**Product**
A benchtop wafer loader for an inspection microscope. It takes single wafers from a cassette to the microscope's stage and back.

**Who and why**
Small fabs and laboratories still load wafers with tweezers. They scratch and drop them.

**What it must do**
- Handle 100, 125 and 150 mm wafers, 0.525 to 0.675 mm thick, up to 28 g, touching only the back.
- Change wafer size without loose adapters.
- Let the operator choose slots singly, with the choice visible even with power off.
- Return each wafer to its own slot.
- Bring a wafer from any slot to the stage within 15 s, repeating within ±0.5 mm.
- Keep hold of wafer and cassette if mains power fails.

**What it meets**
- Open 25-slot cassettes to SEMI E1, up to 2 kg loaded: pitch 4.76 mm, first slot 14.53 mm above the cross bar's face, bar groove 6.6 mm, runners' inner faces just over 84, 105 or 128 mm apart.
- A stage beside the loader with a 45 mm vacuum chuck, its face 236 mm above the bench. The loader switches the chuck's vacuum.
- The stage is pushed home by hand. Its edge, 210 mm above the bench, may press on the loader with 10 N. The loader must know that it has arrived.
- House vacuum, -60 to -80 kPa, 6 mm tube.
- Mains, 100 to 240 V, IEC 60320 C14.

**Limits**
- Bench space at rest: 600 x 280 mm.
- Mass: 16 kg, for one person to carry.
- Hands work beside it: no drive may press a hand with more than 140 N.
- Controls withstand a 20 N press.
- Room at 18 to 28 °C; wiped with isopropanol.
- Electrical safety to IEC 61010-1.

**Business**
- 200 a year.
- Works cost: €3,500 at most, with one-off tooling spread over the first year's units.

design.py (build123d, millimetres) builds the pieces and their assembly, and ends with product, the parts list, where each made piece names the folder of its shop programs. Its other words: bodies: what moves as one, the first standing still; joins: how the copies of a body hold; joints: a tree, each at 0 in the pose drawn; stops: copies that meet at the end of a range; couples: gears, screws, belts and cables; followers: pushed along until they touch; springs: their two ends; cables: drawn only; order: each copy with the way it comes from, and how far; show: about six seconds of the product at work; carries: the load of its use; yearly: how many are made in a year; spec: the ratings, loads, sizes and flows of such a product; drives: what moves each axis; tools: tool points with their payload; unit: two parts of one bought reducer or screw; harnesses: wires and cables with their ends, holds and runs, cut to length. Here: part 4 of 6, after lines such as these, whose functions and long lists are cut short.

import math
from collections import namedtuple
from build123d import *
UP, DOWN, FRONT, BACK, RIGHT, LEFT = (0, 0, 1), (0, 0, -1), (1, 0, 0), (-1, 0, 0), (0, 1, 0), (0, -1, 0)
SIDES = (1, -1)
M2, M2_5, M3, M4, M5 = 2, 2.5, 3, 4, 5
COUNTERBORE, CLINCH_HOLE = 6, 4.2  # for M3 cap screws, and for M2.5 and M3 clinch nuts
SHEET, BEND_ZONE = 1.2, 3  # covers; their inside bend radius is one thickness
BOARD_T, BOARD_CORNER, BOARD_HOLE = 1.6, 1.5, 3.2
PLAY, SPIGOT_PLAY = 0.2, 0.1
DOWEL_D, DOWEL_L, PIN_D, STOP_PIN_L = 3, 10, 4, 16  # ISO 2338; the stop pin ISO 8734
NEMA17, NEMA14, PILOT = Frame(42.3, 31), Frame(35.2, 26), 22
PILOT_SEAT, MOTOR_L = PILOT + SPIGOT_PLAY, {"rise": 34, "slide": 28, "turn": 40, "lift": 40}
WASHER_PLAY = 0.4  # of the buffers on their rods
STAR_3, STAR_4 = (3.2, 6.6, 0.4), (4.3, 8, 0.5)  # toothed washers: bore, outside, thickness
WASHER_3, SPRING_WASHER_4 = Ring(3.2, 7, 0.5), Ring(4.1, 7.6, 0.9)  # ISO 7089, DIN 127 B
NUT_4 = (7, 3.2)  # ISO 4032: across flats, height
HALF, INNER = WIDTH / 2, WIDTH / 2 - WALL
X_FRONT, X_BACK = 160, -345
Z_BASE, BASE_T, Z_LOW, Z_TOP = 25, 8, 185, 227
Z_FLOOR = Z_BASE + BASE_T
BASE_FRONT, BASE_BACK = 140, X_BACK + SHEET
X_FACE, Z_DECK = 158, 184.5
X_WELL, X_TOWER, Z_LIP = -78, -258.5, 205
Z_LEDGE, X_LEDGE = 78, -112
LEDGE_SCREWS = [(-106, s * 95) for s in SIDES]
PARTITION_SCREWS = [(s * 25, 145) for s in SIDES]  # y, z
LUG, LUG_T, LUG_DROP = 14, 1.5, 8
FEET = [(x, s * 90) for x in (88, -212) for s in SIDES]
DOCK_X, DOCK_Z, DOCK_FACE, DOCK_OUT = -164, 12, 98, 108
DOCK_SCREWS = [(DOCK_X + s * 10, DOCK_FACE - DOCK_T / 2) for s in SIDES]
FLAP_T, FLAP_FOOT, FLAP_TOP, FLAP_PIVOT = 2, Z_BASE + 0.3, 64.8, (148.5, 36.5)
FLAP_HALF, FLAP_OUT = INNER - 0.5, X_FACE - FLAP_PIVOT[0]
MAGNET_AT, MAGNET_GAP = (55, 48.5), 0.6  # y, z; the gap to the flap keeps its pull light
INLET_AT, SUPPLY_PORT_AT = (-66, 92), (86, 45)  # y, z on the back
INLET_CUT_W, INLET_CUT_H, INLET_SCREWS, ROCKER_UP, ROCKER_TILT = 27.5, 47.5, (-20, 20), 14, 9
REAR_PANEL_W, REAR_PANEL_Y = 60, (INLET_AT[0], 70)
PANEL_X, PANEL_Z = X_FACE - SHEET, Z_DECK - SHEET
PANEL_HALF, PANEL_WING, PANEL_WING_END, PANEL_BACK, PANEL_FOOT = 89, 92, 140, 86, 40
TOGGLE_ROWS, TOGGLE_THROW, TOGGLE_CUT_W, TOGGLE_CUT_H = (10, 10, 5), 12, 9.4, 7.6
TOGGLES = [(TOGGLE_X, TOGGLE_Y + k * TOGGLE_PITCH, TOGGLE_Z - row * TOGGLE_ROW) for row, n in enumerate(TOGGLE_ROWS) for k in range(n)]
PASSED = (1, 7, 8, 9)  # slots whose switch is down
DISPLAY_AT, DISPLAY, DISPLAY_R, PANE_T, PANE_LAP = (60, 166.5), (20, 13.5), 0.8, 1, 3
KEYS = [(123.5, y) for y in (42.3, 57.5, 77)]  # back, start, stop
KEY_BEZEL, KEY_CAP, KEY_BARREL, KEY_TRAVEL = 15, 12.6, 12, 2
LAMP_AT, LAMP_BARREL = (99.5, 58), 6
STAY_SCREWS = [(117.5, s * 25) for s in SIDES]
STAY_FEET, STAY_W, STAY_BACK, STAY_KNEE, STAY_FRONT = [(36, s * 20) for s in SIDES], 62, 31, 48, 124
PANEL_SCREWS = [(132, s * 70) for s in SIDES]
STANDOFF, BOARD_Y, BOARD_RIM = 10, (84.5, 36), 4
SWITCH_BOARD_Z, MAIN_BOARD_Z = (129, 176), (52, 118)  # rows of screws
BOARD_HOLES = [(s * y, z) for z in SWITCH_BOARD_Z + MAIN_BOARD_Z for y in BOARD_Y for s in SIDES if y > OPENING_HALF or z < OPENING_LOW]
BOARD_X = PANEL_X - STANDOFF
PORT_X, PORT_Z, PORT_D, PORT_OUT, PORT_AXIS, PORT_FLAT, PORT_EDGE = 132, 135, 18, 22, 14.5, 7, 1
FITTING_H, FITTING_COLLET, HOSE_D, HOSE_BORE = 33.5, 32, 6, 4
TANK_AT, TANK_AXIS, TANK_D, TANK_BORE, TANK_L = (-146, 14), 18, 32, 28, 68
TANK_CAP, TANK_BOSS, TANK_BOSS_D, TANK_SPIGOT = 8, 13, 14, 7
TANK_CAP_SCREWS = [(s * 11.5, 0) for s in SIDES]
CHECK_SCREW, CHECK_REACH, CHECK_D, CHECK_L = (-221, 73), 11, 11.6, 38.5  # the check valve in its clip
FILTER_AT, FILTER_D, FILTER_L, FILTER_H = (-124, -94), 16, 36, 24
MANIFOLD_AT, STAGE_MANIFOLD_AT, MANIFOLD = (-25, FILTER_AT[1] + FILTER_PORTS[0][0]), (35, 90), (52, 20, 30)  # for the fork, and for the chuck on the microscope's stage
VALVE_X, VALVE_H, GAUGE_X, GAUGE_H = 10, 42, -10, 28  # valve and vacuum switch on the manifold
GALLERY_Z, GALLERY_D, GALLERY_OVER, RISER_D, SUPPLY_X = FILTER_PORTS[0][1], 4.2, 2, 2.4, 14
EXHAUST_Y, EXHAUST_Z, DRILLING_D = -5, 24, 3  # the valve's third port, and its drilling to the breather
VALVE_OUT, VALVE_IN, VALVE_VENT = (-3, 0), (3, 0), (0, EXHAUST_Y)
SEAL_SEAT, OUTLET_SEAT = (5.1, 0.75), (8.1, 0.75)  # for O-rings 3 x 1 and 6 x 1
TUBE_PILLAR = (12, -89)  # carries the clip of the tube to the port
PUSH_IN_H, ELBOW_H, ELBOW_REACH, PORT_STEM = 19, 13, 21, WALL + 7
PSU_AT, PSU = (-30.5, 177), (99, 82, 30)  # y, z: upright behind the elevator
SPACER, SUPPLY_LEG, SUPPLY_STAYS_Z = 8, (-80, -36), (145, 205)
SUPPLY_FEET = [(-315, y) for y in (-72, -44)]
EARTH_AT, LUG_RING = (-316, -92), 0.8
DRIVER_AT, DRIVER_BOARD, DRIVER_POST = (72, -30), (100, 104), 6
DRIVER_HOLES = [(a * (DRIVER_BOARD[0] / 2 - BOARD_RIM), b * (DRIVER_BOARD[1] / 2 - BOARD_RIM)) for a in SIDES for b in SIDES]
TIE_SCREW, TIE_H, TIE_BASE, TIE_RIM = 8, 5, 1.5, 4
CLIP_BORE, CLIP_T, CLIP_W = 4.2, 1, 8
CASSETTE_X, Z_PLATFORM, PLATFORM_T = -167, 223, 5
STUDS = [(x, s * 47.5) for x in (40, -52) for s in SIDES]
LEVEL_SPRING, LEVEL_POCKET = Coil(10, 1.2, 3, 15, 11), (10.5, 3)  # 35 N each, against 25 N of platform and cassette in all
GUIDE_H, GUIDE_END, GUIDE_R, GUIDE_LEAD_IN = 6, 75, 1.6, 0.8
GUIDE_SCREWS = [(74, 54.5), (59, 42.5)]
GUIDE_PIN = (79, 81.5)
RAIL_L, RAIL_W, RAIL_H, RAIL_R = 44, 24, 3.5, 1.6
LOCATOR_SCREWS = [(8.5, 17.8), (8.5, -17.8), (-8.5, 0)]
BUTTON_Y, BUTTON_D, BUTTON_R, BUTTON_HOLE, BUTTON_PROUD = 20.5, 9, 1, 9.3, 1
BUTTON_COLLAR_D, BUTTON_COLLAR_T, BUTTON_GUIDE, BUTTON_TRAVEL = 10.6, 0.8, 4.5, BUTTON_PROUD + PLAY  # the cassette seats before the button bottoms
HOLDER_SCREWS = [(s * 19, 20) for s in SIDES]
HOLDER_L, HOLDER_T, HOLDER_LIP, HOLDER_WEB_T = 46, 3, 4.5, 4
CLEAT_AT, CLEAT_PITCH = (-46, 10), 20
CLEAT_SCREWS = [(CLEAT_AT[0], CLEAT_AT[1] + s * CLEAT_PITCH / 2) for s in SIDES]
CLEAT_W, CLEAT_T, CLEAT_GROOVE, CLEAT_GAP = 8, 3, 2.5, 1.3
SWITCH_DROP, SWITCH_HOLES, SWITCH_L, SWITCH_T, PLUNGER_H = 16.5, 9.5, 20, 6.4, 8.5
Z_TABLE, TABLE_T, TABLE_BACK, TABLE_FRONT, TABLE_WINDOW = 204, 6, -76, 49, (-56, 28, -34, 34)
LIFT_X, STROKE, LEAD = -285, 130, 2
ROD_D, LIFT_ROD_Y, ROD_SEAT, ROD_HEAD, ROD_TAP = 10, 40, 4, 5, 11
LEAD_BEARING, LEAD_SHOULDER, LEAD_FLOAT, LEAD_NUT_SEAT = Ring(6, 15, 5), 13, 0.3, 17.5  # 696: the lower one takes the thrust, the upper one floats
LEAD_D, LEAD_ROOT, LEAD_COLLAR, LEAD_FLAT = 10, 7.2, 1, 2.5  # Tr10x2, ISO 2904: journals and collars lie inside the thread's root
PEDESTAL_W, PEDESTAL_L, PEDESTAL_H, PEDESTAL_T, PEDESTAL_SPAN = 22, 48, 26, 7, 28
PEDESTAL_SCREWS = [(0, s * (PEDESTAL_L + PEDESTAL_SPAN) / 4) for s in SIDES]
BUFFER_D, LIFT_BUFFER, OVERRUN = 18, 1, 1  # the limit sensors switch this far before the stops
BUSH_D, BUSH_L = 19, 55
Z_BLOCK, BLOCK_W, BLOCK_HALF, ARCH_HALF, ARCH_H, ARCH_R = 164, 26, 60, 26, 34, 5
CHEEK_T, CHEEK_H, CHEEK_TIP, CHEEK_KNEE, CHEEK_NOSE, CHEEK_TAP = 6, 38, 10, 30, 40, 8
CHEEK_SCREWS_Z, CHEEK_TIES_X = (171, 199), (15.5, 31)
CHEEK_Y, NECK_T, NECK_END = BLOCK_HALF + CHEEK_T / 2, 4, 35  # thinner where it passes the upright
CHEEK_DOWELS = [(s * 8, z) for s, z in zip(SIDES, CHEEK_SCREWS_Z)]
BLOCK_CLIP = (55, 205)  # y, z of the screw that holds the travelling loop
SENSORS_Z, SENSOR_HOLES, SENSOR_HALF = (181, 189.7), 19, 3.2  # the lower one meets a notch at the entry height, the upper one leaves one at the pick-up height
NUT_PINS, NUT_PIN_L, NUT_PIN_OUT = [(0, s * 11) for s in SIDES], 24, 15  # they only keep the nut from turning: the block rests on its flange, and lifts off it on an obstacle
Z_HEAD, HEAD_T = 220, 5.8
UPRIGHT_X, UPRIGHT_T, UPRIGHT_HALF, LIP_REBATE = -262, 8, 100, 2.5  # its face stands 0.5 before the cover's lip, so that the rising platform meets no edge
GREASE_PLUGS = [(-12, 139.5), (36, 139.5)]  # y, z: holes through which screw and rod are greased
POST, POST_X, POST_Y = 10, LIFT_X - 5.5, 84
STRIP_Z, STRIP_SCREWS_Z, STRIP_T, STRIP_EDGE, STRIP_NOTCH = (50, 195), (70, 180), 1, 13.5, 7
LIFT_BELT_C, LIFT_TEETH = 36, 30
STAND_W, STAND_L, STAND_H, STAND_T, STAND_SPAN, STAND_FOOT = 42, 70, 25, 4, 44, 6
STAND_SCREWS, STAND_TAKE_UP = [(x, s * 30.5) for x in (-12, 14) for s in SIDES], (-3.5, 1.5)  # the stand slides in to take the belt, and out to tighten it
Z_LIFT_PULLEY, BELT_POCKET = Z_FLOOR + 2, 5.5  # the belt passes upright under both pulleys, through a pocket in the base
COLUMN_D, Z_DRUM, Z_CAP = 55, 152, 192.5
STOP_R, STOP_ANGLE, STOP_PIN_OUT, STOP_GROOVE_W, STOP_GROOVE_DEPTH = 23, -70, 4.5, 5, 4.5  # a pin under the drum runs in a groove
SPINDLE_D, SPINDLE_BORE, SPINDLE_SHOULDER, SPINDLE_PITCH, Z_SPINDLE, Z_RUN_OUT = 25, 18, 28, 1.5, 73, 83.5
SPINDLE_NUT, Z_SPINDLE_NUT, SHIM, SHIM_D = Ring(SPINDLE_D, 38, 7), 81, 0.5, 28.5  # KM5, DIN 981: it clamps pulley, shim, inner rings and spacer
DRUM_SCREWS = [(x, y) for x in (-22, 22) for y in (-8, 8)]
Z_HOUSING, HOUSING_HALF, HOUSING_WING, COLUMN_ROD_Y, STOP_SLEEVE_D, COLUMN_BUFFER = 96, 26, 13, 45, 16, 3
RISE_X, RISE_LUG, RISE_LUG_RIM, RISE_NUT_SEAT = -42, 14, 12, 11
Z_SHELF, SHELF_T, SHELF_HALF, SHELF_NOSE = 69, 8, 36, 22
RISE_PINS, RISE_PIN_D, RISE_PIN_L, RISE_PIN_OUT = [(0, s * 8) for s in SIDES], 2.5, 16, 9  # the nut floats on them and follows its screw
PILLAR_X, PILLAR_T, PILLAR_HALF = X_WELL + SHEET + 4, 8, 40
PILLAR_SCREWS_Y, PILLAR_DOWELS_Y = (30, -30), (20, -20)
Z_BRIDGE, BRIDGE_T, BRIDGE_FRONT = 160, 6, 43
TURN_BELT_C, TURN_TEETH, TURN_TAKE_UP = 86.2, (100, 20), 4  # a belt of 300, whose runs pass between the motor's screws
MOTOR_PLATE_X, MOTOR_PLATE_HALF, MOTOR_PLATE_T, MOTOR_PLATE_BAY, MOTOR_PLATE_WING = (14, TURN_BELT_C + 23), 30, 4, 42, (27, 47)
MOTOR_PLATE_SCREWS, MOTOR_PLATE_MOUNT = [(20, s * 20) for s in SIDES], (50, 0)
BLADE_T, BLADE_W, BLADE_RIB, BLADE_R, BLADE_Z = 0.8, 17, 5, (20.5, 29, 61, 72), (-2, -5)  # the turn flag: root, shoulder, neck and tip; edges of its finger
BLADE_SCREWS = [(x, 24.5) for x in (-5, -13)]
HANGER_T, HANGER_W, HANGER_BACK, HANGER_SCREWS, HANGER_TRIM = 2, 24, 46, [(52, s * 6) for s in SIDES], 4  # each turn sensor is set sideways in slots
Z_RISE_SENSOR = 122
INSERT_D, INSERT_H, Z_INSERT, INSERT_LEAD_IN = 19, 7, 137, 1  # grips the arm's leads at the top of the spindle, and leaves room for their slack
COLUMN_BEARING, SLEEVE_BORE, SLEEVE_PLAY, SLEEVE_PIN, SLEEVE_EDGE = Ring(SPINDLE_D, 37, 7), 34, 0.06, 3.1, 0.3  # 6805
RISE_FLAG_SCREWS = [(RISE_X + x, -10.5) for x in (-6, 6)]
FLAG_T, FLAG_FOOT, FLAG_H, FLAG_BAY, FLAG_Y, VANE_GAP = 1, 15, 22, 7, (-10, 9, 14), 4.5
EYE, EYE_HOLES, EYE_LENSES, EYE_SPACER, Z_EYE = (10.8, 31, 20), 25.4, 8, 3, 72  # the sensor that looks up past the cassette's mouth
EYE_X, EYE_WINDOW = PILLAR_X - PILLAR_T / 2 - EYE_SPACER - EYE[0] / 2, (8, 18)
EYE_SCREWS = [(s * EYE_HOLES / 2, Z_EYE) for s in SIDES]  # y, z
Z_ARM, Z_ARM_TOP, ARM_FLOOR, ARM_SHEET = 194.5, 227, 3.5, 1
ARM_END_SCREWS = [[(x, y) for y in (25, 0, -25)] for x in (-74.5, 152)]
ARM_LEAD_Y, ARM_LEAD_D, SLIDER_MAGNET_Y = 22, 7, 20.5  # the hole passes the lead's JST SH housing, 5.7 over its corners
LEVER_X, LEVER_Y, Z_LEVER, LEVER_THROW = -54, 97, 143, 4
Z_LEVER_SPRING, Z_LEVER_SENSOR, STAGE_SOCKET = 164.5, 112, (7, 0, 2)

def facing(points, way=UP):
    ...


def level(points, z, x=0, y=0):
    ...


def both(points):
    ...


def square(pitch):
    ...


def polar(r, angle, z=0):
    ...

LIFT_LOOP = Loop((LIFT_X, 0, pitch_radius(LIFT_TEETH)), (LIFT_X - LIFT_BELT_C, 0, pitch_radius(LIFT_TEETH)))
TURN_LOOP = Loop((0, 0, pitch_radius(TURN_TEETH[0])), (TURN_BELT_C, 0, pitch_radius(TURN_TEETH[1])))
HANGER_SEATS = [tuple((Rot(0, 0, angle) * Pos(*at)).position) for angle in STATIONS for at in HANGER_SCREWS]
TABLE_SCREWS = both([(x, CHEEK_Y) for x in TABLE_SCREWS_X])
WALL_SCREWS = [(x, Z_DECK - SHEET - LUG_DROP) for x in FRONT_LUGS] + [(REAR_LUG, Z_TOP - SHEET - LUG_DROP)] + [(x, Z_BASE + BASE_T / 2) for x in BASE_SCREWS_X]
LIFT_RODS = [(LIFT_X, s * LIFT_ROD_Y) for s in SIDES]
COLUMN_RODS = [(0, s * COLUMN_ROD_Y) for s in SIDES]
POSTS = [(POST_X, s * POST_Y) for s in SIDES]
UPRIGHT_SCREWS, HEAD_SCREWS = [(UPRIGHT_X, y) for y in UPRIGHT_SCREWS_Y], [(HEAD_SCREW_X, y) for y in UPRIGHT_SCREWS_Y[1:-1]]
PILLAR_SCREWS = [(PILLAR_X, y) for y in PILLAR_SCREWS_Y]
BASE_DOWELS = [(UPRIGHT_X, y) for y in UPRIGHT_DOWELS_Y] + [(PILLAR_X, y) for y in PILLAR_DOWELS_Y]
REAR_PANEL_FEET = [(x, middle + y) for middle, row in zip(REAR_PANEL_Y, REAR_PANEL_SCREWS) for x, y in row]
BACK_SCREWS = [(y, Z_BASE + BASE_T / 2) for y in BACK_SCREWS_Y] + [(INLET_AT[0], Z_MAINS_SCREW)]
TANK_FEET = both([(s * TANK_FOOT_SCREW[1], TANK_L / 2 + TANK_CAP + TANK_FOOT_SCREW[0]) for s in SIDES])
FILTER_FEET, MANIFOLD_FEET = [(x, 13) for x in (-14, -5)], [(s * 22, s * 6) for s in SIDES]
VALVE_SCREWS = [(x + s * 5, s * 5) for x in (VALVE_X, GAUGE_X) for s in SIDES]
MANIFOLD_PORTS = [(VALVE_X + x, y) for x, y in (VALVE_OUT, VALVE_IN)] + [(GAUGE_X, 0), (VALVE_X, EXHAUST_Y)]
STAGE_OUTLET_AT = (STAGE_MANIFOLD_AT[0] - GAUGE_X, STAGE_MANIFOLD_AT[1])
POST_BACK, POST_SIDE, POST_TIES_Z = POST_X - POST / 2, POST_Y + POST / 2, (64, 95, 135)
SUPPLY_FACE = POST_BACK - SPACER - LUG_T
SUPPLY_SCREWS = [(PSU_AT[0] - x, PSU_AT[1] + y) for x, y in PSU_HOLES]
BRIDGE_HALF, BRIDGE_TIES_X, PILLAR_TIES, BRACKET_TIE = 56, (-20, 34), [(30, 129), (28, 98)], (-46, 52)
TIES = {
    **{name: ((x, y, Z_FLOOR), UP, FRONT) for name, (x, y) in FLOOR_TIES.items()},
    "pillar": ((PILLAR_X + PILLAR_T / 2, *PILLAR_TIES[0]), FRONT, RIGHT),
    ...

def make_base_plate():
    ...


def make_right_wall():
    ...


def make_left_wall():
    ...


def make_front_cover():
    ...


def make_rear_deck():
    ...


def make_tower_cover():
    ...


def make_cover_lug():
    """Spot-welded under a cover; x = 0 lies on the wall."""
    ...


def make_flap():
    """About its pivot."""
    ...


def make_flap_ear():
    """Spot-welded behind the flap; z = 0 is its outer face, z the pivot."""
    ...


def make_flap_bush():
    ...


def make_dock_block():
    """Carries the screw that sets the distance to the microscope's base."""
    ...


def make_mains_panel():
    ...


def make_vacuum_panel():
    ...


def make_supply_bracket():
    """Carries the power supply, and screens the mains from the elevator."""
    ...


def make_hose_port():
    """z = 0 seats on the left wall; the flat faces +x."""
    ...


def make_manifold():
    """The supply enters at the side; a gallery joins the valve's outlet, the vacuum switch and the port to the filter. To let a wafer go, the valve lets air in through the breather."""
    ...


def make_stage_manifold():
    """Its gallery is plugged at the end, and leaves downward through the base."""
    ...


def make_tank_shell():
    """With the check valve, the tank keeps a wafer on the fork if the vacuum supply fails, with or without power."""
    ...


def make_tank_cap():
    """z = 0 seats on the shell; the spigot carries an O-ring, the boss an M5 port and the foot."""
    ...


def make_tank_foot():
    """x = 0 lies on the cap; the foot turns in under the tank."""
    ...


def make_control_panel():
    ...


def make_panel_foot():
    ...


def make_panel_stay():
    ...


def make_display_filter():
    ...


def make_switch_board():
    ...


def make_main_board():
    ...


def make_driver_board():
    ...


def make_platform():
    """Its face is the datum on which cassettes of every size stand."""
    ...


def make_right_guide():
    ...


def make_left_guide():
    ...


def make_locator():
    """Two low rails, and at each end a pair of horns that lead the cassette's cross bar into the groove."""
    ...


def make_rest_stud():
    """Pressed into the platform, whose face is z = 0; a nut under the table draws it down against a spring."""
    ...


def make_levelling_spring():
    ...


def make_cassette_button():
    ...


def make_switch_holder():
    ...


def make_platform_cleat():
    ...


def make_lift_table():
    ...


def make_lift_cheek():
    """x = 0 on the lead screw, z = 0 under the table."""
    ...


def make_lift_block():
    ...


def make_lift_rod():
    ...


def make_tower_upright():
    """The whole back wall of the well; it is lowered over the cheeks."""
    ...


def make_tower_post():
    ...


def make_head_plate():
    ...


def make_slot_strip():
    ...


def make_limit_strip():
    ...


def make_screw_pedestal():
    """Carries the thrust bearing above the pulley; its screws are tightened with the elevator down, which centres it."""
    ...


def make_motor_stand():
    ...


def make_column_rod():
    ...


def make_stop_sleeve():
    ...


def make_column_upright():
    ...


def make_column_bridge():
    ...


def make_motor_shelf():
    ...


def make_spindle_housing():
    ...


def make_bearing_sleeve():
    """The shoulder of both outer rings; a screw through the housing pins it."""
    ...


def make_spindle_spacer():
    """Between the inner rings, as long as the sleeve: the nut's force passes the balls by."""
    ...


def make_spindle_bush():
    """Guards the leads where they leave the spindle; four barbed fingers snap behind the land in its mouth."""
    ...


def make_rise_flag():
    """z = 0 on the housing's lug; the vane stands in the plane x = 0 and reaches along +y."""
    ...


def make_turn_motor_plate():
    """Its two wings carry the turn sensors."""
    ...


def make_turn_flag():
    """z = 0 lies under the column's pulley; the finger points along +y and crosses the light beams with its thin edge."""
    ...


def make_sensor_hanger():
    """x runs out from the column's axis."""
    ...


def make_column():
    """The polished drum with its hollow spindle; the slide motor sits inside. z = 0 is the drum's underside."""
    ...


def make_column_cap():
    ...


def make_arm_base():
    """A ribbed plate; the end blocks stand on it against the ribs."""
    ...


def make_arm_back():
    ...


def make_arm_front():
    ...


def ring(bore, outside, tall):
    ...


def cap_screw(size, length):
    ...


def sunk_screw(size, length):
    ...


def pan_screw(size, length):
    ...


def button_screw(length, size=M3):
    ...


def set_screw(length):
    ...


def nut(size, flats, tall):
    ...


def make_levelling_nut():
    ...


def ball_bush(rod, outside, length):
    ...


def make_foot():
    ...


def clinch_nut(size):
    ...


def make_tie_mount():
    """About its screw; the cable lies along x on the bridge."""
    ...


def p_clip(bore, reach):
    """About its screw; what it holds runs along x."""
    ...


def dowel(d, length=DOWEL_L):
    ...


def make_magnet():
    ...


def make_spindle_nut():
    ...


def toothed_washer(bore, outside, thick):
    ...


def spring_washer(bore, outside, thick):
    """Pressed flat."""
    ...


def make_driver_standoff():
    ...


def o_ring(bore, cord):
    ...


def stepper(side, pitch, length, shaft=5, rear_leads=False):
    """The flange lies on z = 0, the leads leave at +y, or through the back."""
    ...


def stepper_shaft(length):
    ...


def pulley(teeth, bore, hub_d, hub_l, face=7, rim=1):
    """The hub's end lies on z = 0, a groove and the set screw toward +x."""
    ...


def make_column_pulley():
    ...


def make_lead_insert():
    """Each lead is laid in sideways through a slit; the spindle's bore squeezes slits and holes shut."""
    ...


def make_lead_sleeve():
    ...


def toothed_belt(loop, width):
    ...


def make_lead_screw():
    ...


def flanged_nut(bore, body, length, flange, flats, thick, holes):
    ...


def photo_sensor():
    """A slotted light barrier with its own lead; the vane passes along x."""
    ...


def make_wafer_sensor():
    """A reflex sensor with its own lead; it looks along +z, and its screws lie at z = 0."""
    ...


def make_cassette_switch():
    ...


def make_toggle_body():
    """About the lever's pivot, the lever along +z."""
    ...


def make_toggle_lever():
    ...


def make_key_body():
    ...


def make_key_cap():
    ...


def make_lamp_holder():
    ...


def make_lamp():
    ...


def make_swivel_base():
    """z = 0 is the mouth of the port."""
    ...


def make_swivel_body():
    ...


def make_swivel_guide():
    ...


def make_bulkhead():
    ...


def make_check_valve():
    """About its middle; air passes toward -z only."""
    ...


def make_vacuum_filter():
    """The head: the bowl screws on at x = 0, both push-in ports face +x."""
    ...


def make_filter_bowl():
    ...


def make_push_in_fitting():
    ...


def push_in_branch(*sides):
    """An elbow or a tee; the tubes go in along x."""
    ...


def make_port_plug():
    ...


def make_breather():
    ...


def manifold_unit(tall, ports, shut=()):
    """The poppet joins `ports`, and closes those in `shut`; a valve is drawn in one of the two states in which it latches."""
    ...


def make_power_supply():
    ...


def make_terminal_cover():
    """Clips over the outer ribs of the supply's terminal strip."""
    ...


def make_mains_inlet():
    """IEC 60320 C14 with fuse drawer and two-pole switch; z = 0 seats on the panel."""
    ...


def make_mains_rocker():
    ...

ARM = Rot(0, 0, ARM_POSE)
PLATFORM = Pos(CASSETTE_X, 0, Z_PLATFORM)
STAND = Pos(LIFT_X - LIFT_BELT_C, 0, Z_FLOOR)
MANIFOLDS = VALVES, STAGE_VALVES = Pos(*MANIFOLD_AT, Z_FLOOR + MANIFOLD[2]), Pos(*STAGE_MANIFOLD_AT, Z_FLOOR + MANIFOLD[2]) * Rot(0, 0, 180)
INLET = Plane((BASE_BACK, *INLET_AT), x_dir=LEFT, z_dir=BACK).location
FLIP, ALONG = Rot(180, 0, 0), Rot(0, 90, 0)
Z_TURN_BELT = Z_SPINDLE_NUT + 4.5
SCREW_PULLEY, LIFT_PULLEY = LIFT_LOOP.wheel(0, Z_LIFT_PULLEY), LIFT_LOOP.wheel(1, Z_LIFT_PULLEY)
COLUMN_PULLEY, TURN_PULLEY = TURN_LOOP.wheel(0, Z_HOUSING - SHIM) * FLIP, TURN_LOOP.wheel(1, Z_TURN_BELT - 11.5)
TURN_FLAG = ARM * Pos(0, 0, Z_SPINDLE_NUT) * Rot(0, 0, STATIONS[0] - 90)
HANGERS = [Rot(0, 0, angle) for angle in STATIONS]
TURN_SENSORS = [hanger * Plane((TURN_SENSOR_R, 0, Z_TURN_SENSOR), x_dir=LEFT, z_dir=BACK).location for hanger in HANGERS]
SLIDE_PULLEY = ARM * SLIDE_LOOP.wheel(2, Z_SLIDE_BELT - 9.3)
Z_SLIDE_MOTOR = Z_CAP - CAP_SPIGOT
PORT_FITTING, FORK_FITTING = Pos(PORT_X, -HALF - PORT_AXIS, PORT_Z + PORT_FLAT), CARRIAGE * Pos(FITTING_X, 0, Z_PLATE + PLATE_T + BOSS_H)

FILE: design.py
LUGS = [Pos(x, s * INNER, z + LUG_DROP) * Rot(0, 0, s * 90) for x, z in WALL_SCREWS[:3] for s in SIDES]
LEAD_BEARINGS = [(LIFT_X, 0, Z_FLOOR + PEDESTAL_H - LEAD_BEARING.width), (LIFT_X, 0, Z_HEAD - LIFT_BUFFER)]
COLUMN_BEARINGS = [(0, 0, Z_HOUSING), (0, 0, Z_HOUSING + BUSH_L - COLUMN_BEARING.width)]
SWITCH_BOARD, MAIN_BOARD = [Plane((BOARD_X, 0, sum(rows) / 2), x_dir=LEFT, z_dir=BACK).location for rows in (SWITCH_BOARD_Z, MAIN_BOARD_Z)]
SUPPLY = Plane((SUPPLY_FACE, *PSU_AT), x_dir=LEFT, z_dir=BACK).location
TANK, FILTER = Pos(*TANK_AT, Z_FLOOR), Pos(*FILTER_AT, Z_FLOOR)
TANK_ENDS = [TANK * Plane((0, s * TANK_L / 2, TANK_AXIS), x_dir=(-s, 0, 0), z_dir=(0, s, 0)).location for s in SIDES]
CHECK_CLIP = Pos(*CHECK_SCREW, Z_FLOOR + SPACER)
CHECK_VALVE = CHECK_CLIP * Pos(0, CHECK_REACH, CHECK_D / 2 + CLIP_T) * ALONG
TUBE_CLIP = Pos(*TUBE_PILLAR, Z_LEDGE) * Rot(0, 0, 180)
OUTLET, GALLERY_END = [place * Plane((-MANIFOLD[0] / 2, 0, GALLERY_Z - MANIFOLD[2]), z_dir=BACK).location for place in MANIFOLDS]
TEE, TANK_OUTLET = [cap * Pos(0, 0, TANK_BOSS) for cap in TANK_ENDS]
ELBOWS = [*[place * Plane((SUPPLY_X, MANIFOLD[1] / 2, GALLERY_Z - MANIFOLD[2]), x_dir=way, z_dir=RIGHT).location for place, way in zip(MANIFOLDS, (BACK, FRONT))],
          TANK_OUTLET, Plane((PORT_X, PORT_STEM - HALF, PORT_Z), x_dir=BACK, z_dir=RIGHT).location, Plane((*STAGE_OUTLET_AT, Z_BASE), x_dir=BACK, z_dir=DOWN).location]
MOTORS = {"rise": Pos(RISE_X, 0, Z_SHELF), "slide": ARM * Pos(0, 0, Z_SLIDE_MOTOR), "turn": Pos(TURN_BELT_C, 0, Z_HOUSING) * FLIP, "lift": STAND * Pos(0, 0, STAND_H) * FLIP}
RISE_SENSOR = Plane((PILLAR_X + PILLAR_T / 2, 0, Z_RISE_SENSOR), x_dir=UP, z_dir=FRONT).location
STAGE_SENSOR, WAFER_SENSOR = Pos(LEVER_X, LEVER_Y, Z_LEVER_SENSOR), Pos(EYE_X, 0, Z_EYE)
TIE_SEATS = {name: Plane(at, x_dir=along, z_dir=up).location for name, (at, up, along) in TIES.items()}
CLIP_SEATS = [Plane((POST_BACK, POST_Y, SUPPLY_STAYS_Z[0]), x_dir=UP, z_dir=BACK).location, Plane((LIFT_X - BLOCK_W / 2, *BLOCK_CLIP), x_dir=DOWN, z_dir=BACK).location]
Z_EARTH_NUTS = [Z_FLOOR + STAR_4[2] + k * (NUT_4[1] + LUG_RING + SPRING_WASHER_4.width) for k in range(3)]  # the first one only locks the stud in the base
Z_EARTH_RINGS = [z + NUT_4[1] for z in Z_EARTH_NUTS[:-1]]  # the incoming earth lies lowest, under its own spring washer and nut


def spread(piece, points, way=UP, frame=Location()):
    return [frame * place * piece for place in facing(points, way)]


def each(piece, places):
    return [place * piece for place in places]


def on_manifolds(points):
    return [place * Pos(*at) for place in MANIFOLDS for at in points]


def on_sides(points, y, way=1):
    """Places (x, z) on both sides of the machine, facing outward."""
    return [Plane((x, s * y, z), x_dir=UP, z_dir=(0, s * way, 0)).location for s in SIDES for x, z in points]


LIFT_SENSORS = on_sides([(LIFT_X, z) for z in SENSORS_Z], BLOCK_HALF + CHEEK_T)

if __name__ == "__main__":
    assembly = Compound(children=[
        Pos(0, 0, Z_BASE) * make_base_plate(),  # Base plate-1
        *spread(dowel(DOWEL_D), level(BASE_DOWELS, Z_FLOOR - DOWEL_L / 2)),  # Base dowel
        Pos(0, INNER, 0) * make_right_wall(),  # Right wall-1
        Pos(0, -INNER, 0) * make_left_wall(),  # Left wall-1
        *each(sunk_screw(3, 10), on_sides(WALL_SCREWS, HALF)),  # Wall screw
        Location() * make_front_cover(),  # Front cover-1
        Location() * make_rear_deck(),  # Rear deck-1
        Location() * make_tower_cover(),  # Tower cover-1
        *each(make_cover_lug(), LUGS),  # Cover lug
        *each(clinch_nut(M3), [lug * Pos(-LUG_T, 0, -LUG_DROP) * Rot(0, -90, 0) for lug in LUGS]),  # Clinch nut
        *spread(clinch_nut(M3), [(BASE_BACK + SHEET, *BACK_SCREWS[-1]), (SUPPLY_FACE + LUG_T, *BRACKET_TIE)], FRONT),  # Clinch nut
        *spread(toothed_washer(*STAR_3), [(X_BACK, y, z) for y, z in BACK_SCREWS], BACK),  # Bonding washer
        *spread(button_screw(8), [(X_BACK - STAR_3[2], y, z) for y, z in BACK_SCREWS], BACK),  # Back screw
        *spread(button_screw(8), [(X_WELL, y, z) for y, z in PARTITION_SCREWS], BACK),  # Partition screw
        *spread(nut(3, 5.5, Z_LEDGE - Z_FLOOR), level(LEDGE_SCREWS, Z_FLOOR)),  # Ledge pillar
        *spread(cap_screw(3, 14), level(LEDGE_SCREWS + [TUBE_PILLAR], Z_BASE), DOWN),  # Pillar screw
        *spread(cap_screw(3, 6), level(LEDGE_SCREWS, Z_LEDGE + SHEET)),  # Ledge screw
        Pos(FLAP_PIVOT[0], 0, FLAP_PIVOT[1]) * make_flap(),  # Flap-1
        *each(make_flap_ear(), [Plane((FLAP_PIVOT[0], s * FLAP_HALF, FLAP_PIVOT[1]), x_dir=FRONT, z_dir=(0, -s, 0)).location for s in SIDES]),  # Flap ear
        *each(make_flap_bush(), on_sides([FLAP_PIVOT], INNER, -1)),  # Flap bush
        *each(sunk_screw(3, 10), on_sides([FLAP_PIVOT], HALF)),  # Flap screw
        *spread(make_magnet(), [(X_FACE - MAGNET_GAP, *MAGNET_AT)], BACK),  # Flap magnet
        *spread(make_foot(), level(FEET, 0)),  # Foot
        *spread(nut(8, 13, 4), level(FEET, Z_BASE), DOWN),  # Foot nut
        Pos(DOCK_X, DOCK_FACE, DOCK_Z) * make_dock_block(),  # Dock block-1
        *spread(cap_screw(4, 16), level(DOCK_SCREWS, Z_FLOOR)),  # Dock block screw
        *spread(cap_screw(5, 20), [(DOCK_X, DOCK_OUT, DOCK_Z)], RIGHT),  # Dock screw
        *spread(nut(5, 8, 4.7), [(DOCK_X, DOCK_FACE, DOCK_Z)], RIGHT),  # Dock nut

        Pos(0, REAR_PANEL_Y[0], 0) * make_mains_panel(),  # Mains panel-1
        Pos(0, REAR_PANEL_Y[1], 0) * make_vacuum_panel(),  # Vacuum panel-1
        *spread(cap_screw(3, 8), level(REAR_PANEL_FEET, Z_FLOOR + SHEET)),  # Rear panel screw
        INLET * make_mains_inlet(),  # Mains inlet-1
        INLET * Location((0, ROCKER_UP, 2), (0, -ROCKER_TILT, 0)) * make_mains_rocker(),  # Mains rocker-1
        *spread(sunk_screw(3, 8), [(x, 0, 3) for x in INLET_SCREWS], UP, INLET),  # Inlet screw
        *spread(nut(3, 5.5, 2.4), [(x, 0, -SHEET) for x in INLET_SCREWS], DOWN, INLET),  # Inlet nut
        *spread(make_bulkhead(), [(BASE_BACK, *SUPPLY_PORT_AT)], BACK),  # Vacuum inlet
        *spread(nut(14, 17, 4), [(BASE_BACK + SHEET, *SUPPLY_PORT_AT)], FRONT),  # Vacuum inlet nut
        *spread(cap_screw(4, 25), [(*EARTH_AT, Z_BASE)], DOWN),  # Earth stud
        *spread(toothed_washer(*STAR_4), [(*EARTH_AT, Z_FLOOR)]),  # Earth washer
        *spread(nut(M4, *NUT_4), [(*EARTH_AT, z) for z in Z_EARTH_NUTS]),  # Earth nut
        *spread(spring_washer(*SPRING_WASHER_4), [(*EARTH_AT, z + LUG_RING) for z in Z_EARTH_RINGS]),  # Earth spring washer
        Location() * make_supply_bracket(),  # Supply bracket-1
        *spread(cap_screw(3, 8), level(SUPPLY_FEET, Z_FLOOR + LUG_T)),  # Supply foot screw
        *spread(ring(3.2, 6, SPACER), [(POST_BACK, -POST_Y, z) for z in SUPPLY_STAYS_Z], BACK),  # Spacer
        *spread(cap_screw(3, 16), [(SUPPLY_FACE, -POST_Y, z) for z in SUPPLY_STAYS_Z], BACK),  # Spacer screw
        SUPPLY * make_power_supply(),  # Power supply-1
        SUPPLY * make_terminal_cover(),  # Terminal cover-1
        *spread(toothed_washer(*STAR_3), [(SUPPLY_FACE + LUG_T, y, z) for y, z in SUPPLY_SCREWS], FRONT),  # Bonding washer
        *spread(button_screw(5), [(SUPPLY_FACE + LUG_T + STAR_3[2], y, z) for y, z in SUPPLY_SCREWS], FRONT),  # Supply screw
        *spread(make_driver_standoff(), level(DRIVER_HOLES, Z_FLOOR, *DRIVER_AT)),  # Driver standoff
        Pos(*DRIVER_AT, Z_FLOOR + DRIVER_POST) * make_driver_board(),  # Driver board-1
        *spread(cap_screw(3, 6), level(DRIVER_HOLES, Z_FLOOR + DRIVER_POST + BOARD_T, *DRIVER_AT)),  # Driver screw
        *each(make_tie_mount(), TIE_SEATS.values()),  # Tie mount
        *each(pan_screw(3, 6), [place * Pos(0, 0, TIE_BASE) for place in TIE_SEATS.values()]),  # Tie screw
        *each(ring(3.2, 6, SPACER), CLIP_SEATS),  # Spacer
        *each(p_clip(CLIP_BORE, TIE_SCREW), [place * Pos(0, 0, SPACER) for place in CLIP_SEATS]),  # Cable clip
        *each(cap_screw(3, 16), [place * Pos(0, 0, SPACER + 2 * CLIP_T) for place in CLIP_SEATS]),  # Spacer screw
        *spread(ring(3.2, 6, SPACER), [(*CHECK_SCREW, Z_FLOOR)]),  # Spacer
        CHECK_CLIP * p_clip(CHECK_D, CHECK_REACH),  # Pipe clip-1
        *spread(cap_screw(3, 16), [(0, 0, 2 * CLIP_T)], UP, CHECK_CLIP),  # Spacer screw
        CHECK_VALVE * make_check_valve(),  # Check valve-1
        TANK_ENDS[1] * FLIP * make_tank_shell(),  # Tank shell-1
        *each(make_tank_cap(), TANK_ENDS),  # Tank cap
        *each(o_ring(25, 1.5), [cap * Pos(0, 0, -TANK_SPIGOT / 2) for cap in TANK_ENDS]),  # Tank seal
        *each(make_tank_foot(), [TANK * Pos(0, s * (TANK_L / 2 + TANK_CAP), 0) * Rot(0, 0, s * 90) for s in SIDES]),  # Tank foot
        *each(cap_screw(3, 6), [cap * Pos(*at, TANK_CAP + LUG_T) for cap in TANK_ENDS for at in TANK_CAP_SCREWS]),  # Tank cap screw
        *spread(cap_screw(3, 8), level(TANK_FEET, Z_FLOOR + LUG_T, *TANK_AT)),  # Tank screw
        FILTER * make_vacuum_filter(),  # Vacuum filter-1
        *spread(make_filter_bowl(), [(0, 0, FILTER_H)], BACK, FILTER),  # Filter bowl
        *spread(cap_screw(3, 8), level(FILTER_FEET, Z_FLOOR + 2, *FILTER_AT)),  # Filter screw
        VALVES * Pos(0, 0, -MANIFOLD[2]) * make_manifold(),  # Manifold-1
        STAGE_VALVES * Pos(0, 0, -MANIFOLD[2]) * make_stage_manifold(),  # Stage manifold-1
        Pos(*STAGE_OUTLET_AT, Z_FLOOR + OUTLET_SEAT[1] / 2) * o_ring(6, 1),  # Outlet seal-1
        GALLERY_END * make_port_plug(),  # Port plug-1
        *each(cap_screw(3, 35), on_manifolds(level(MANIFOLD_FEET, 0))),  # Manifold screw
        *each(o_ring(3, 1), on_manifolds(level(MANIFOLD_PORTS, -SEAL_SEAT[1] / 2))),  # Manifold seal
        VALVES * Pos(VALVE_X, 0, 0) * manifold_unit(VALVE_H, [VALVE_OUT, VALVE_IN], [VALVE_VENT]),  # Vacuum valve-1
        STAGE_VALVES * Pos(VALVE_X, 0, 0) * manifold_unit(VALVE_H, [VALVE_OUT, VALVE_VENT], [VALVE_IN]),  # Stage valve-1
        *each(manifold_unit(GAUGE_H, [(0, 0)]), on_manifolds([(GAUGE_X, 0, 0)])),  # Vacuum switch
        *each(cap_screw(2.5, 16), on_manifolds(level(VALVE_SCREWS, 11))),  # Valve screw
        *each(make_breather(), [place * ALONG for place in on_manifolds([(MANIFOLD[0] / 2, EXHAUST_Y, EXHAUST_Z - MANIFOLD[2])])]),  # Breather
        OUTLET * make_push_in_fitting(),  # Push-in fitting-1
        *each(push_in_branch(1), ELBOWS),  # Push-in elbow
        TEE * push_in_branch(*SIDES),  # Push-in tee-1
        Pos(*TUBE_PILLAR, Z_FLOOR) * nut(3, 5.5, Z_LEDGE - Z_FLOOR),  # Tube pillar-1
        TUBE_CLIP * p_clip(HOSE_D, TIE_SCREW),  # Tube clip-1
        TUBE_CLIP * Pos(0, 0, 2 * CLIP_T) * cap_screw(3, 8),  # Tube clip screw-1
        on_sides([(PORT_X, PORT_Z)], HALF)[1] * make_hose_port(),  # Hose port-1
        *spread(nut(10, 16, 5), [(PORT_X, -INNER, PORT_Z)], RIGHT),  # Port nut
        *each(make_swivel_base(), [PORT_FITTING, FORK_FITTING]),  # Swivel base
        *each(make_swivel_body(), [PORT_FITTING, FORK_FITTING]),  # Swivel body
        *each(make_swivel_guide(), [PORT_FITTING, FORK_FITTING]),  # Swivel guide

        Location() * make_control_panel(),  # Control panel-1
        Pos(PANEL_SCREWS[0][0], 0, Z_FLOOR) * make_panel_foot(),  # Panel foot-1
        *spread(cap_screw(3, 14), level(PANEL_SCREWS, PANEL_FOOT + SHEET)),  # Panel screw
        Location() * make_panel_stay(),  # Panel stay-1
        *spread(clinch_nut(M2_5), level(STAY_SCREWS, PANEL_Z - SHEET - LUG_T), DOWN),  # Stay nut
        *spread(cap_screw(2.5, 5), level(STAY_SCREWS, PANEL_Z)),  # Stay screw
        *spread(cap_screw(3, 6), level(STAY_FEET, Z_BRIDGE + BRIDGE_T + LUG_T)),  # Stay foot screw
        Pos(PANEL_X - SHEET, *DISPLAY_AT) * make_display_filter(),  # Display filter-1
        *spread(ring(M3, CLINCH_HOLE, STANDOFF), [(PANEL_X, y, z) for y, z in BOARD_HOLES], BACK),  # Board standoff
        SWITCH_BOARD * make_switch_board(),  # Switch board-1
        MAIN_BOARD * make_main_board(),  # Main board-1
        *spread(pan_screw(3, 6), [(BOARD_X - BOARD_T, y, z) for y, z in BOARD_HOLES], BACK),  # Board screw
        *each(make_toggle_body(), [Pos(p) * ALONG for p in TOGGLES]),  # Slot switch

        *each(make_toggle_lever(), [Pos(p) * Rot(0, 90 + (TOGGLE_THROW if k in PASSED else -TOGGLE_THROW), 0) for k, p in enumerate(TOGGLES, 1)]),  # Slot toggle
        *spread(make_key_body(), level(KEYS, PANEL_Z)),  # Key body
        *spread(ring(KEY_BARREL, 14.5, 3), level(KEYS, PANEL_Z - SHEET), DOWN),  # Key nut
        Pos(*KEYS[0], PANEL_Z) * make_key_cap(),  # Back key-1
        Pos(*KEYS[1], PANEL_Z) * make_key_cap(),  # Start key-1
        Pos(*KEYS[2], PANEL_Z) * make_key_cap(),  # Stop key-1
        Pos(*LAMP_AT, PANEL_Z) * make_lamp_holder(),  # Lamp holder-1
        Pos(*LAMP_AT, PANEL_Z) * make_lamp(),  # Lamp-1
        *spread(nut(6, 8, 2), [(*LAMP_AT, PANEL_Z - SHEET)], DOWN),  # Lamp nut

        PLATFORM * make_platform(),  # Platform-1
        PLATFORM * make_right_guide(),  # Right guide-1
        PLATFORM * make_left_guide(),  # Left guide-1
        *spread(pan_screw(2.5, 10), level(both(GUIDE_SCREWS), GUIDE_H), UP, PLATFORM),  # Guide screw
        *spread(dowel(PIN_D), level(both([GUIDE_PIN]), GUIDE_H - DOWEL_L), UP, PLATFORM),  # Guide pin
        PLATFORM * make_locator(),  # Locator-1
        *spread(cap_screw(2.5, 8), level(LOCATOR_SCREWS, RAIL_H), UP, PLATFORM),  # Locator screw
        *spread(make_rest_stud(), level(STUDS, 0), UP, PLATFORM),  # Rest stud
        *spread(make_levelling_spring(), level(STUDS, Z_TABLE + TABLE_T - LEVEL_POCKET[1], CASSETTE_X)),  # Levelling spring
        *spread(make_levelling_nut(), level(STUDS, Z_TABLE, CASSETTE_X), DOWN),  # Levelling nut
        PLATFORM * Pos(0, BUTTON_Y, 0) * make_cassette_button(),  # Cassette button-1
        PLATFORM * Pos(0, BUTTON_Y, 0) * make_switch_holder(),  # Switch holder-1
        *spread(cap_screw(3, 8), level(HOLDER_SCREWS, -PLATFORM_T - HOLDER_T), DOWN, PLATFORM),  # Holder screw
        PLATFORM * Pos(0, BUTTON_Y, -SWITCH_DROP) * make_cassette_switch(),  # Cassette switch-1
        PLATFORM * Pos(0, BUTTON_Y, 3 + BUTTON_TRAVEL - SWITCH_DROP) * ring(0, 2.5, 5.5 - BUTTON_TRAVEL),  # Switch plunger-1
        *spread(cap_screw(2, 10), [(s * SWITCH_HOLES / 2, BUTTON_Y - SWITCH_T / 2, -SWITCH_DROP) for s in SIDES], LEFT, PLATFORM),  # Switch screw
        PLATFORM * Pos(*CLEAT_AT, -PLATFORM_T) * FLIP * make_platform_cleat(),  # Platform cleat-1
        *spread(cap_screw(3, 8), level(CLEAT_SCREWS, -PLATFORM_T - CLEAT_T), DOWN, PLATFORM),  # Platform cleat screw
        Pos(CASSETTE_X, 0, Z_TABLE) * make_lift_table(),  # Lift table-1
        *spread(cap_screw(3, 12), level(TABLE_SCREWS, Z_TABLE + TABLE_T, CASSETTE_X)),  # Table screw

        *each(make_lift_cheek(), [Pos(LIFT_X, s * CHEEK_Y, Z_TABLE) for s in SIDES]),  # Lift cheek
        *each(dowel(DOWEL_D), on_sides([(LIFT_X + x, z) for x, z in CHEEK_DOWELS], BLOCK_HALF - DOWEL_L / 2)),  # Cheek dowel
        *each(button_screw(12, M4), on_sides([(LIFT_X, z) for z in CHEEK_SCREWS_Z], BLOCK_HALF + CHEEK_T)),  # Cheek screw
        *each(photo_sensor(), LIFT_SENSORS),  # Lift sensor
        *each(pan_screw(3, 8), on_sides([(LIFT_X + s * SENSOR_HOLES / 2, z) for z in SENSORS_Z for s in SIDES], BLOCK_HALF + CHEEK_T + 3)),  # Lift sensor screw
        Pos(LIFT_X, 0, Z_BLOCK) * make_lift_block(),  # Lift block-1
        *spread(ball_bush(ROD_D, BUSH_D, BUSH_L), level(LIFT_RODS, Z_BLOCK)),  # Lift bush
        *spread(make_lift_rod(), level(LIFT_RODS, Z_FLOOR - ROD_SEAT)),  # Lift rod
        *spread(cap_screw(4, 12), level(LIFT_RODS, Z_BASE), DOWN),  # Lift rod screw
        *spread(ring(ROD_D + WASHER_PLAY, BUFFER_D, LIFT_BUFFER), level(LIFT_RODS, Z_FLOOR) + level(LIFT_RODS, Z_HEAD - LIFT_BUFFER)),  # Lift buffer
        LIFT_LOOP.wheel(0, Z_FLOOR) * make_lead_screw(),  # Lead screw-1
        Pos(LIFT_X, 0, Z_BLOCK + ARCH_H) * flanged_nut(LEAD_D, 16.8, 20, 28, 22, 4, NUT_PINS),  # Lead nut-1
        *spread(dowel(DOWEL_D, NUT_PIN_L), level(NUT_PINS, Z_BLOCK + ARCH_H - NUT_PIN_OUT, LIFT_X)),  # Lead nut pin
        *spread(ring(LEAD_BEARING.bore, 8.9, LEAD_BEARING.width), LEAD_BEARINGS),  # Lead bearing inner
        *spread(ring(9.3, LEAD_BEARING.outside, LEAD_BEARING.width), LEAD_BEARINGS),  # Lead bearing outer
        Pos(LIFT_X, 0, Z_FLOOR) * make_screw_pedestal(),  # Screw pedestal-1
        *spread(cap_screw(4, 16), level(PEDESTAL_SCREWS, Z_BASE, LIFT_X), DOWN),  # Pedestal screw
        SCREW_PULLEY * pulley(LIFT_TEETH, LEAD_BEARING.bore, 16, 7),  # Screw pulley-1
        LIFT_PULLEY * pulley(LIFT_TEETH, 5, 16, 7),  # Lift pulley-1
        Pos(0, 0, Z_LIFT_PULLEY + 11.5) * toothed_belt(LIFT_LOOP, 6),  # Lift belt-1
        STAND * make_motor_stand(),  # Motor stand-1
        *spread(ring(*WASHER_3), level(STAND_SCREWS, STAND_FOOT), UP, STAND),  # Stand washer
        *spread(cap_screw(3, 12), level(STAND_SCREWS, STAND_FOOT + WASHER_3.width), UP, STAND),  # Stand screw
        MOTORS["lift"] * stepper(*NEMA17, MOTOR_L["lift"]),  # Lift motor-1
        LIFT_LOOP.wheel(1, Z_FLOOR + STAND_H) * FLIP * stepper_shaft(24),  # Lift motor shaft-1
        *spread(cap_screw(3, 8), level(square(NEMA17.pitch), STAND_H - STAND_T), DOWN, STAND),  # Lift motor screw
        Pos(UPRIGHT_X, 0, 0) * make_tower_upright(),  # Tower upright-1
        *spread(cap_screw(3, 14), level(UPRIGHT_SCREWS, Z_BASE), DOWN),  # Upright screw
        *spread(sunk_screw(3, 6), [(UPRIGHT_X + UPRIGHT_T / 2, y, z) for y, z in GREASE_PLUGS], FRONT),  # Grease hole screw
        *each(make_tower_post(), [Pos(x, y, Z_FLOOR) for x, y in POSTS]),  # Tower post
        *spread(cap_screw(4, 16), level(POSTS, Z_BASE), DOWN),  # Post screw
        Plane((POST_X + POST / 2 + STRIP_T, POST_Y, 0), x_dir=LEFT, z_dir=BACK).location * make_slot_strip(),  # Slot strip-1
        Plane((POST_X + POST / 2, -POST_Y, 0), x_dir=RIGHT, z_dir=FRONT).location * make_limit_strip(),  # Limit strip-1
        *spread(pan_screw(3, 6), [(x + POST / 2 + STRIP_T, y, z) for x, y in POSTS for z in STRIP_SCREWS_Z], FRONT),  # Strip screw
        Pos(LIFT_X, 0, Z_HEAD) * make_head_plate(),  # Head plate-1
        *spread(sunk_screw(2.5, 12), level(HEAD_SCREWS + POSTS, Z_HEAD + HEAD_T)),  # Head screw

        *spread(make_column_rod(), level(COLUMN_RODS, Z_FLOOR - ROD_SEAT)),  # Column rod
        *spread(cap_screw(4, 12), level(COLUMN_RODS, Z_BASE), DOWN),  # Column rod screw
        *spread(make_stop_sleeve(), level(COLUMN_RODS, Z_FLOOR)),  # Stop sleeve
        *spread(ring(ROD_D + WASHER_PLAY, BUFFER_D, COLUMN_BUFFER), level(COLUMN_RODS, Z_BRIDGE - COLUMN_BUFFER)),  # Column buffer
        Pos(PILLAR_X, 0, Z_FLOOR) * make_column_upright(),  # Column upright-1
        *spread(cap_screw(4, 16), level(PILLAR_SCREWS, Z_BASE), DOWN),  # Column upright screw
        Pos(0, 0, Z_BRIDGE) * make_column_bridge(),  # Column bridge-1
        *spread(cap_screw(4, 14), level(PILLAR_SCREWS, Z_BRIDGE + BRIDGE_T)),  # Bridge screw
        Pos(RISE_X, 0, Z_SHELF) * make_motor_shelf(),  # Motor shelf-1
        *spread(sunk_screw(4, 16), [(PILLAR_X - PILLAR_T / 2, y, Z_SHELF + SHELF_T / 2) for y in PILLAR_SCREWS_Y], BACK),  # Shelf screw
        MOTORS["rise"] * stepper(*NEMA17, MOTOR_L["rise"], 8),  # Rise motor-1
        Pos(RISE_X, 0, Z_SHELF - 6.8) * ring(0, 8, 55),  # Rise screw-1
        *spread(cap_screw(3, 8), level(square(NEMA17.pitch), Z_SHELF + SHELF_T / 2, RISE_X)),  # Rise motor screw
        Pos(RISE_X, 0, Z_HOUSING) * flanged_nut(8, 10.2, 11, 22, 16, 3.5, RISE_PINS),  # Rise nut-1
        *spread(dowel(RISE_PIN_D, RISE_PIN_L), level(RISE_PINS, Z_HOUSING - RISE_PIN_OUT, RISE_X)),  # Rise nut pin
        RISE_SENSOR * photo_sensor(),  # Rise sensor-1
        *spread(pan_screw(3, 8), [(PILLAR_X + PILLAR_T / 2 + 3, s * SENSOR_HOLES / 2, Z_RISE_SENSOR) for s in SIDES], FRONT),  # Rise sensor screw
        Pos(RISE_X, 0, Z_HOUSING + RISE_LUG) * Rot(0, 0, 90) * make_rise_flag(),  # Rise flag-1
        *spread(pan_screw(3, 6), level(RISE_FLAG_SCREWS, Z_HOUSING + RISE_LUG + FLAG_T)),  # Flag screw
        Pos(0, 0, Z_HOUSING) * make_spindle_housing(),  # Spindle housing-1
        *spread(ball_bush(ROD_D, BUSH_D, BUSH_L), level(COLUMN_RODS, Z_HOUSING)),  # Column bush
        *spread(ring(SPINDLE_D, 28.8, COLUMN_BEARING.width), COLUMN_BEARINGS),  # Column bearing inner
        *spread(ring(29.3, COLUMN_BEARING.outside, COLUMN_BEARING.width), COLUMN_BEARINGS),  # Column bearing outer
        Pos(0, 0, Z_HOUSING + COLUMN_BEARING.width) * make_bearing_sleeve(),  # Bearing sleeve-1
        Pos(0, 0, Z_HOUSING + COLUMN_BEARING.width) * make_spindle_spacer(),  # Spindle spacer-1
        *spread(cap_screw(3, 10), [(-HOUSING_HALF, 0, Z_HOUSING + BUSH_L / 2)], BACK),  # Sleeve screw
        Pos(0, 0, Z_HOUSING - MOTOR_PLATE_T) * make_turn_motor_plate(),  # Turn motor plate-1
        *spread(sunk_screw(4, 12), level(MOTOR_PLATE_SCREWS, Z_HOUSING - MOTOR_PLATE_T), DOWN),  # Motor plate screw
        MOTORS["turn"] * stepper(*NEMA17, MOTOR_L["turn"]),  # Turn motor-1
        TURN_LOOP.wheel(1, Z_HOUSING) * FLIP * stepper_shaft(24),  # Turn motor shaft-1
        *spread(ring(*WASHER_3), level(square(NEMA17.pitch), Z_HOUSING - MOTOR_PLATE_T, TURN_BELT_C), DOWN),  # Turn motor washer
        *spread(button_screw(8), level(square(NEMA17.pitch), Z_HOUSING - MOTOR_PLATE_T - WASHER_3.width, TURN_BELT_C), DOWN),  # Turn motor screw
        TURN_PULLEY * pulley(TURN_TEETH[1], 5, 14, 7),  # Turn pulley-1
        COLUMN_PULLEY * make_column_pulley(),  # Column pulley-1
        Pos(0, 0, Z_HOUSING - SHIM) * ring(SPINDLE_D + SPIGOT_PLAY, SHIM_D, SHIM),  # Column shim-1
        Pos(0, 0, Z_TURN_BELT) * toothed_belt(TURN_LOOP, 6),  # Turn belt-1
        TURN_FLAG * make_turn_flag(),  # Turn flag-1
        *spread(pan_screw(3, 6), level(BLADE_SCREWS, -BLADE_T), DOWN, TURN_FLAG),  # Turn flag screw
        *each(make_sensor_hanger(), HANGERS),  # Sensor hanger
        *spread(ring(*WASHER_3), level(HANGER_SEATS, Z_HOUSING + HANGER_T)),  # Hanger washer
        *spread(cap_screw(3, 6), level(HANGER_SEATS, Z_HOUSING + HANGER_T + WASHER_3.width)),  # Hanger screw
        *each(photo_sensor(), TURN_SENSORS),  # Turn sensor
        *each(pan_screw(3, 6), [place * Pos(0, s * SENSOR_HOLES / 2, 3) for place in TURN_SENSORS for s in SIDES]),  # Turn sensor screw
        *spread(ring(3.2, 6, EYE_SPACER), [(PILLAR_X - PILLAR_T / 2, y, z) for y, z in EYE_SCREWS], BACK),  # Board spacer
        WAFER_SENSOR * make_wafer_sensor(),  # Wafer sensor-1
        *spread(pan_screw(3, 20), [(EYE_X - EYE[0] / 2, y, z) for y, z in EYE_SCREWS], BACK),  # Wafer sensor screw
        ARM * Pos(0, 0, Z_DRUM) * make_column(),  # Column-1
        Pos(0, 0, Z_SPINDLE) * make_spindle_bush(),  # Spindle bush-1
        Pos(0, 0, Z_SPINDLE_NUT) * FLIP * make_spindle_nut(),  # Spindle nut-1
        ARM * Pos(*polar(STOP_R, STOP_ANGLE, Z_DRUM - STOP_PIN_OUT)) * dowel(PIN_D, STOP_PIN_L),  # Stop pin-1
        ARM * Pos(0, 0, Z_INSERT) * make_lead_insert(),  # Lead insert-1
        ARM * Pos(0, 0, Z_CAP) * make_column_cap(),  # Column cap-1
        *each(set_screw(4), [wheel * Pos(r + 4, 0, z) * ALONG for wheel, r, z in ((SCREW_PULLEY, LEAD_FLAT, 3.5), (LIFT_PULLEY, 2, 3.5), (COLUMN_PULLEY, SPINDLE_D / 2, 2.75), (TURN_PULLEY, 2, 3.5), (SLIDE_PULLEY, 2, 3))]),  # Pulley screw

        ARM * Pos(0, 0, Z_ARM) * make_arm_base(),  # Arm base-1
        *spread(sunk_screw(3, 12), level(DRUM_SCREWS, Z_ARM + ARM_FLOOR), UP, ARM),  # Arm screw
        ARM * Pos(0, ARM_LEAD_Y, Z_CAP) * make_lead_sleeve(),  # Lead sleeve-1
        ARM * Pos(0, 0, Z_ARM) * make_arm_back(),  # Arm back-1
        ARM * Pos(0, 0, Z_ARM) * make_arm_front(),  # Arm front-1
        *spread(pan_screw(3, 10), level(sum(ARM_END_SCREWS, []), Z_ARM), DOWN, ARM),  # Arm end screw
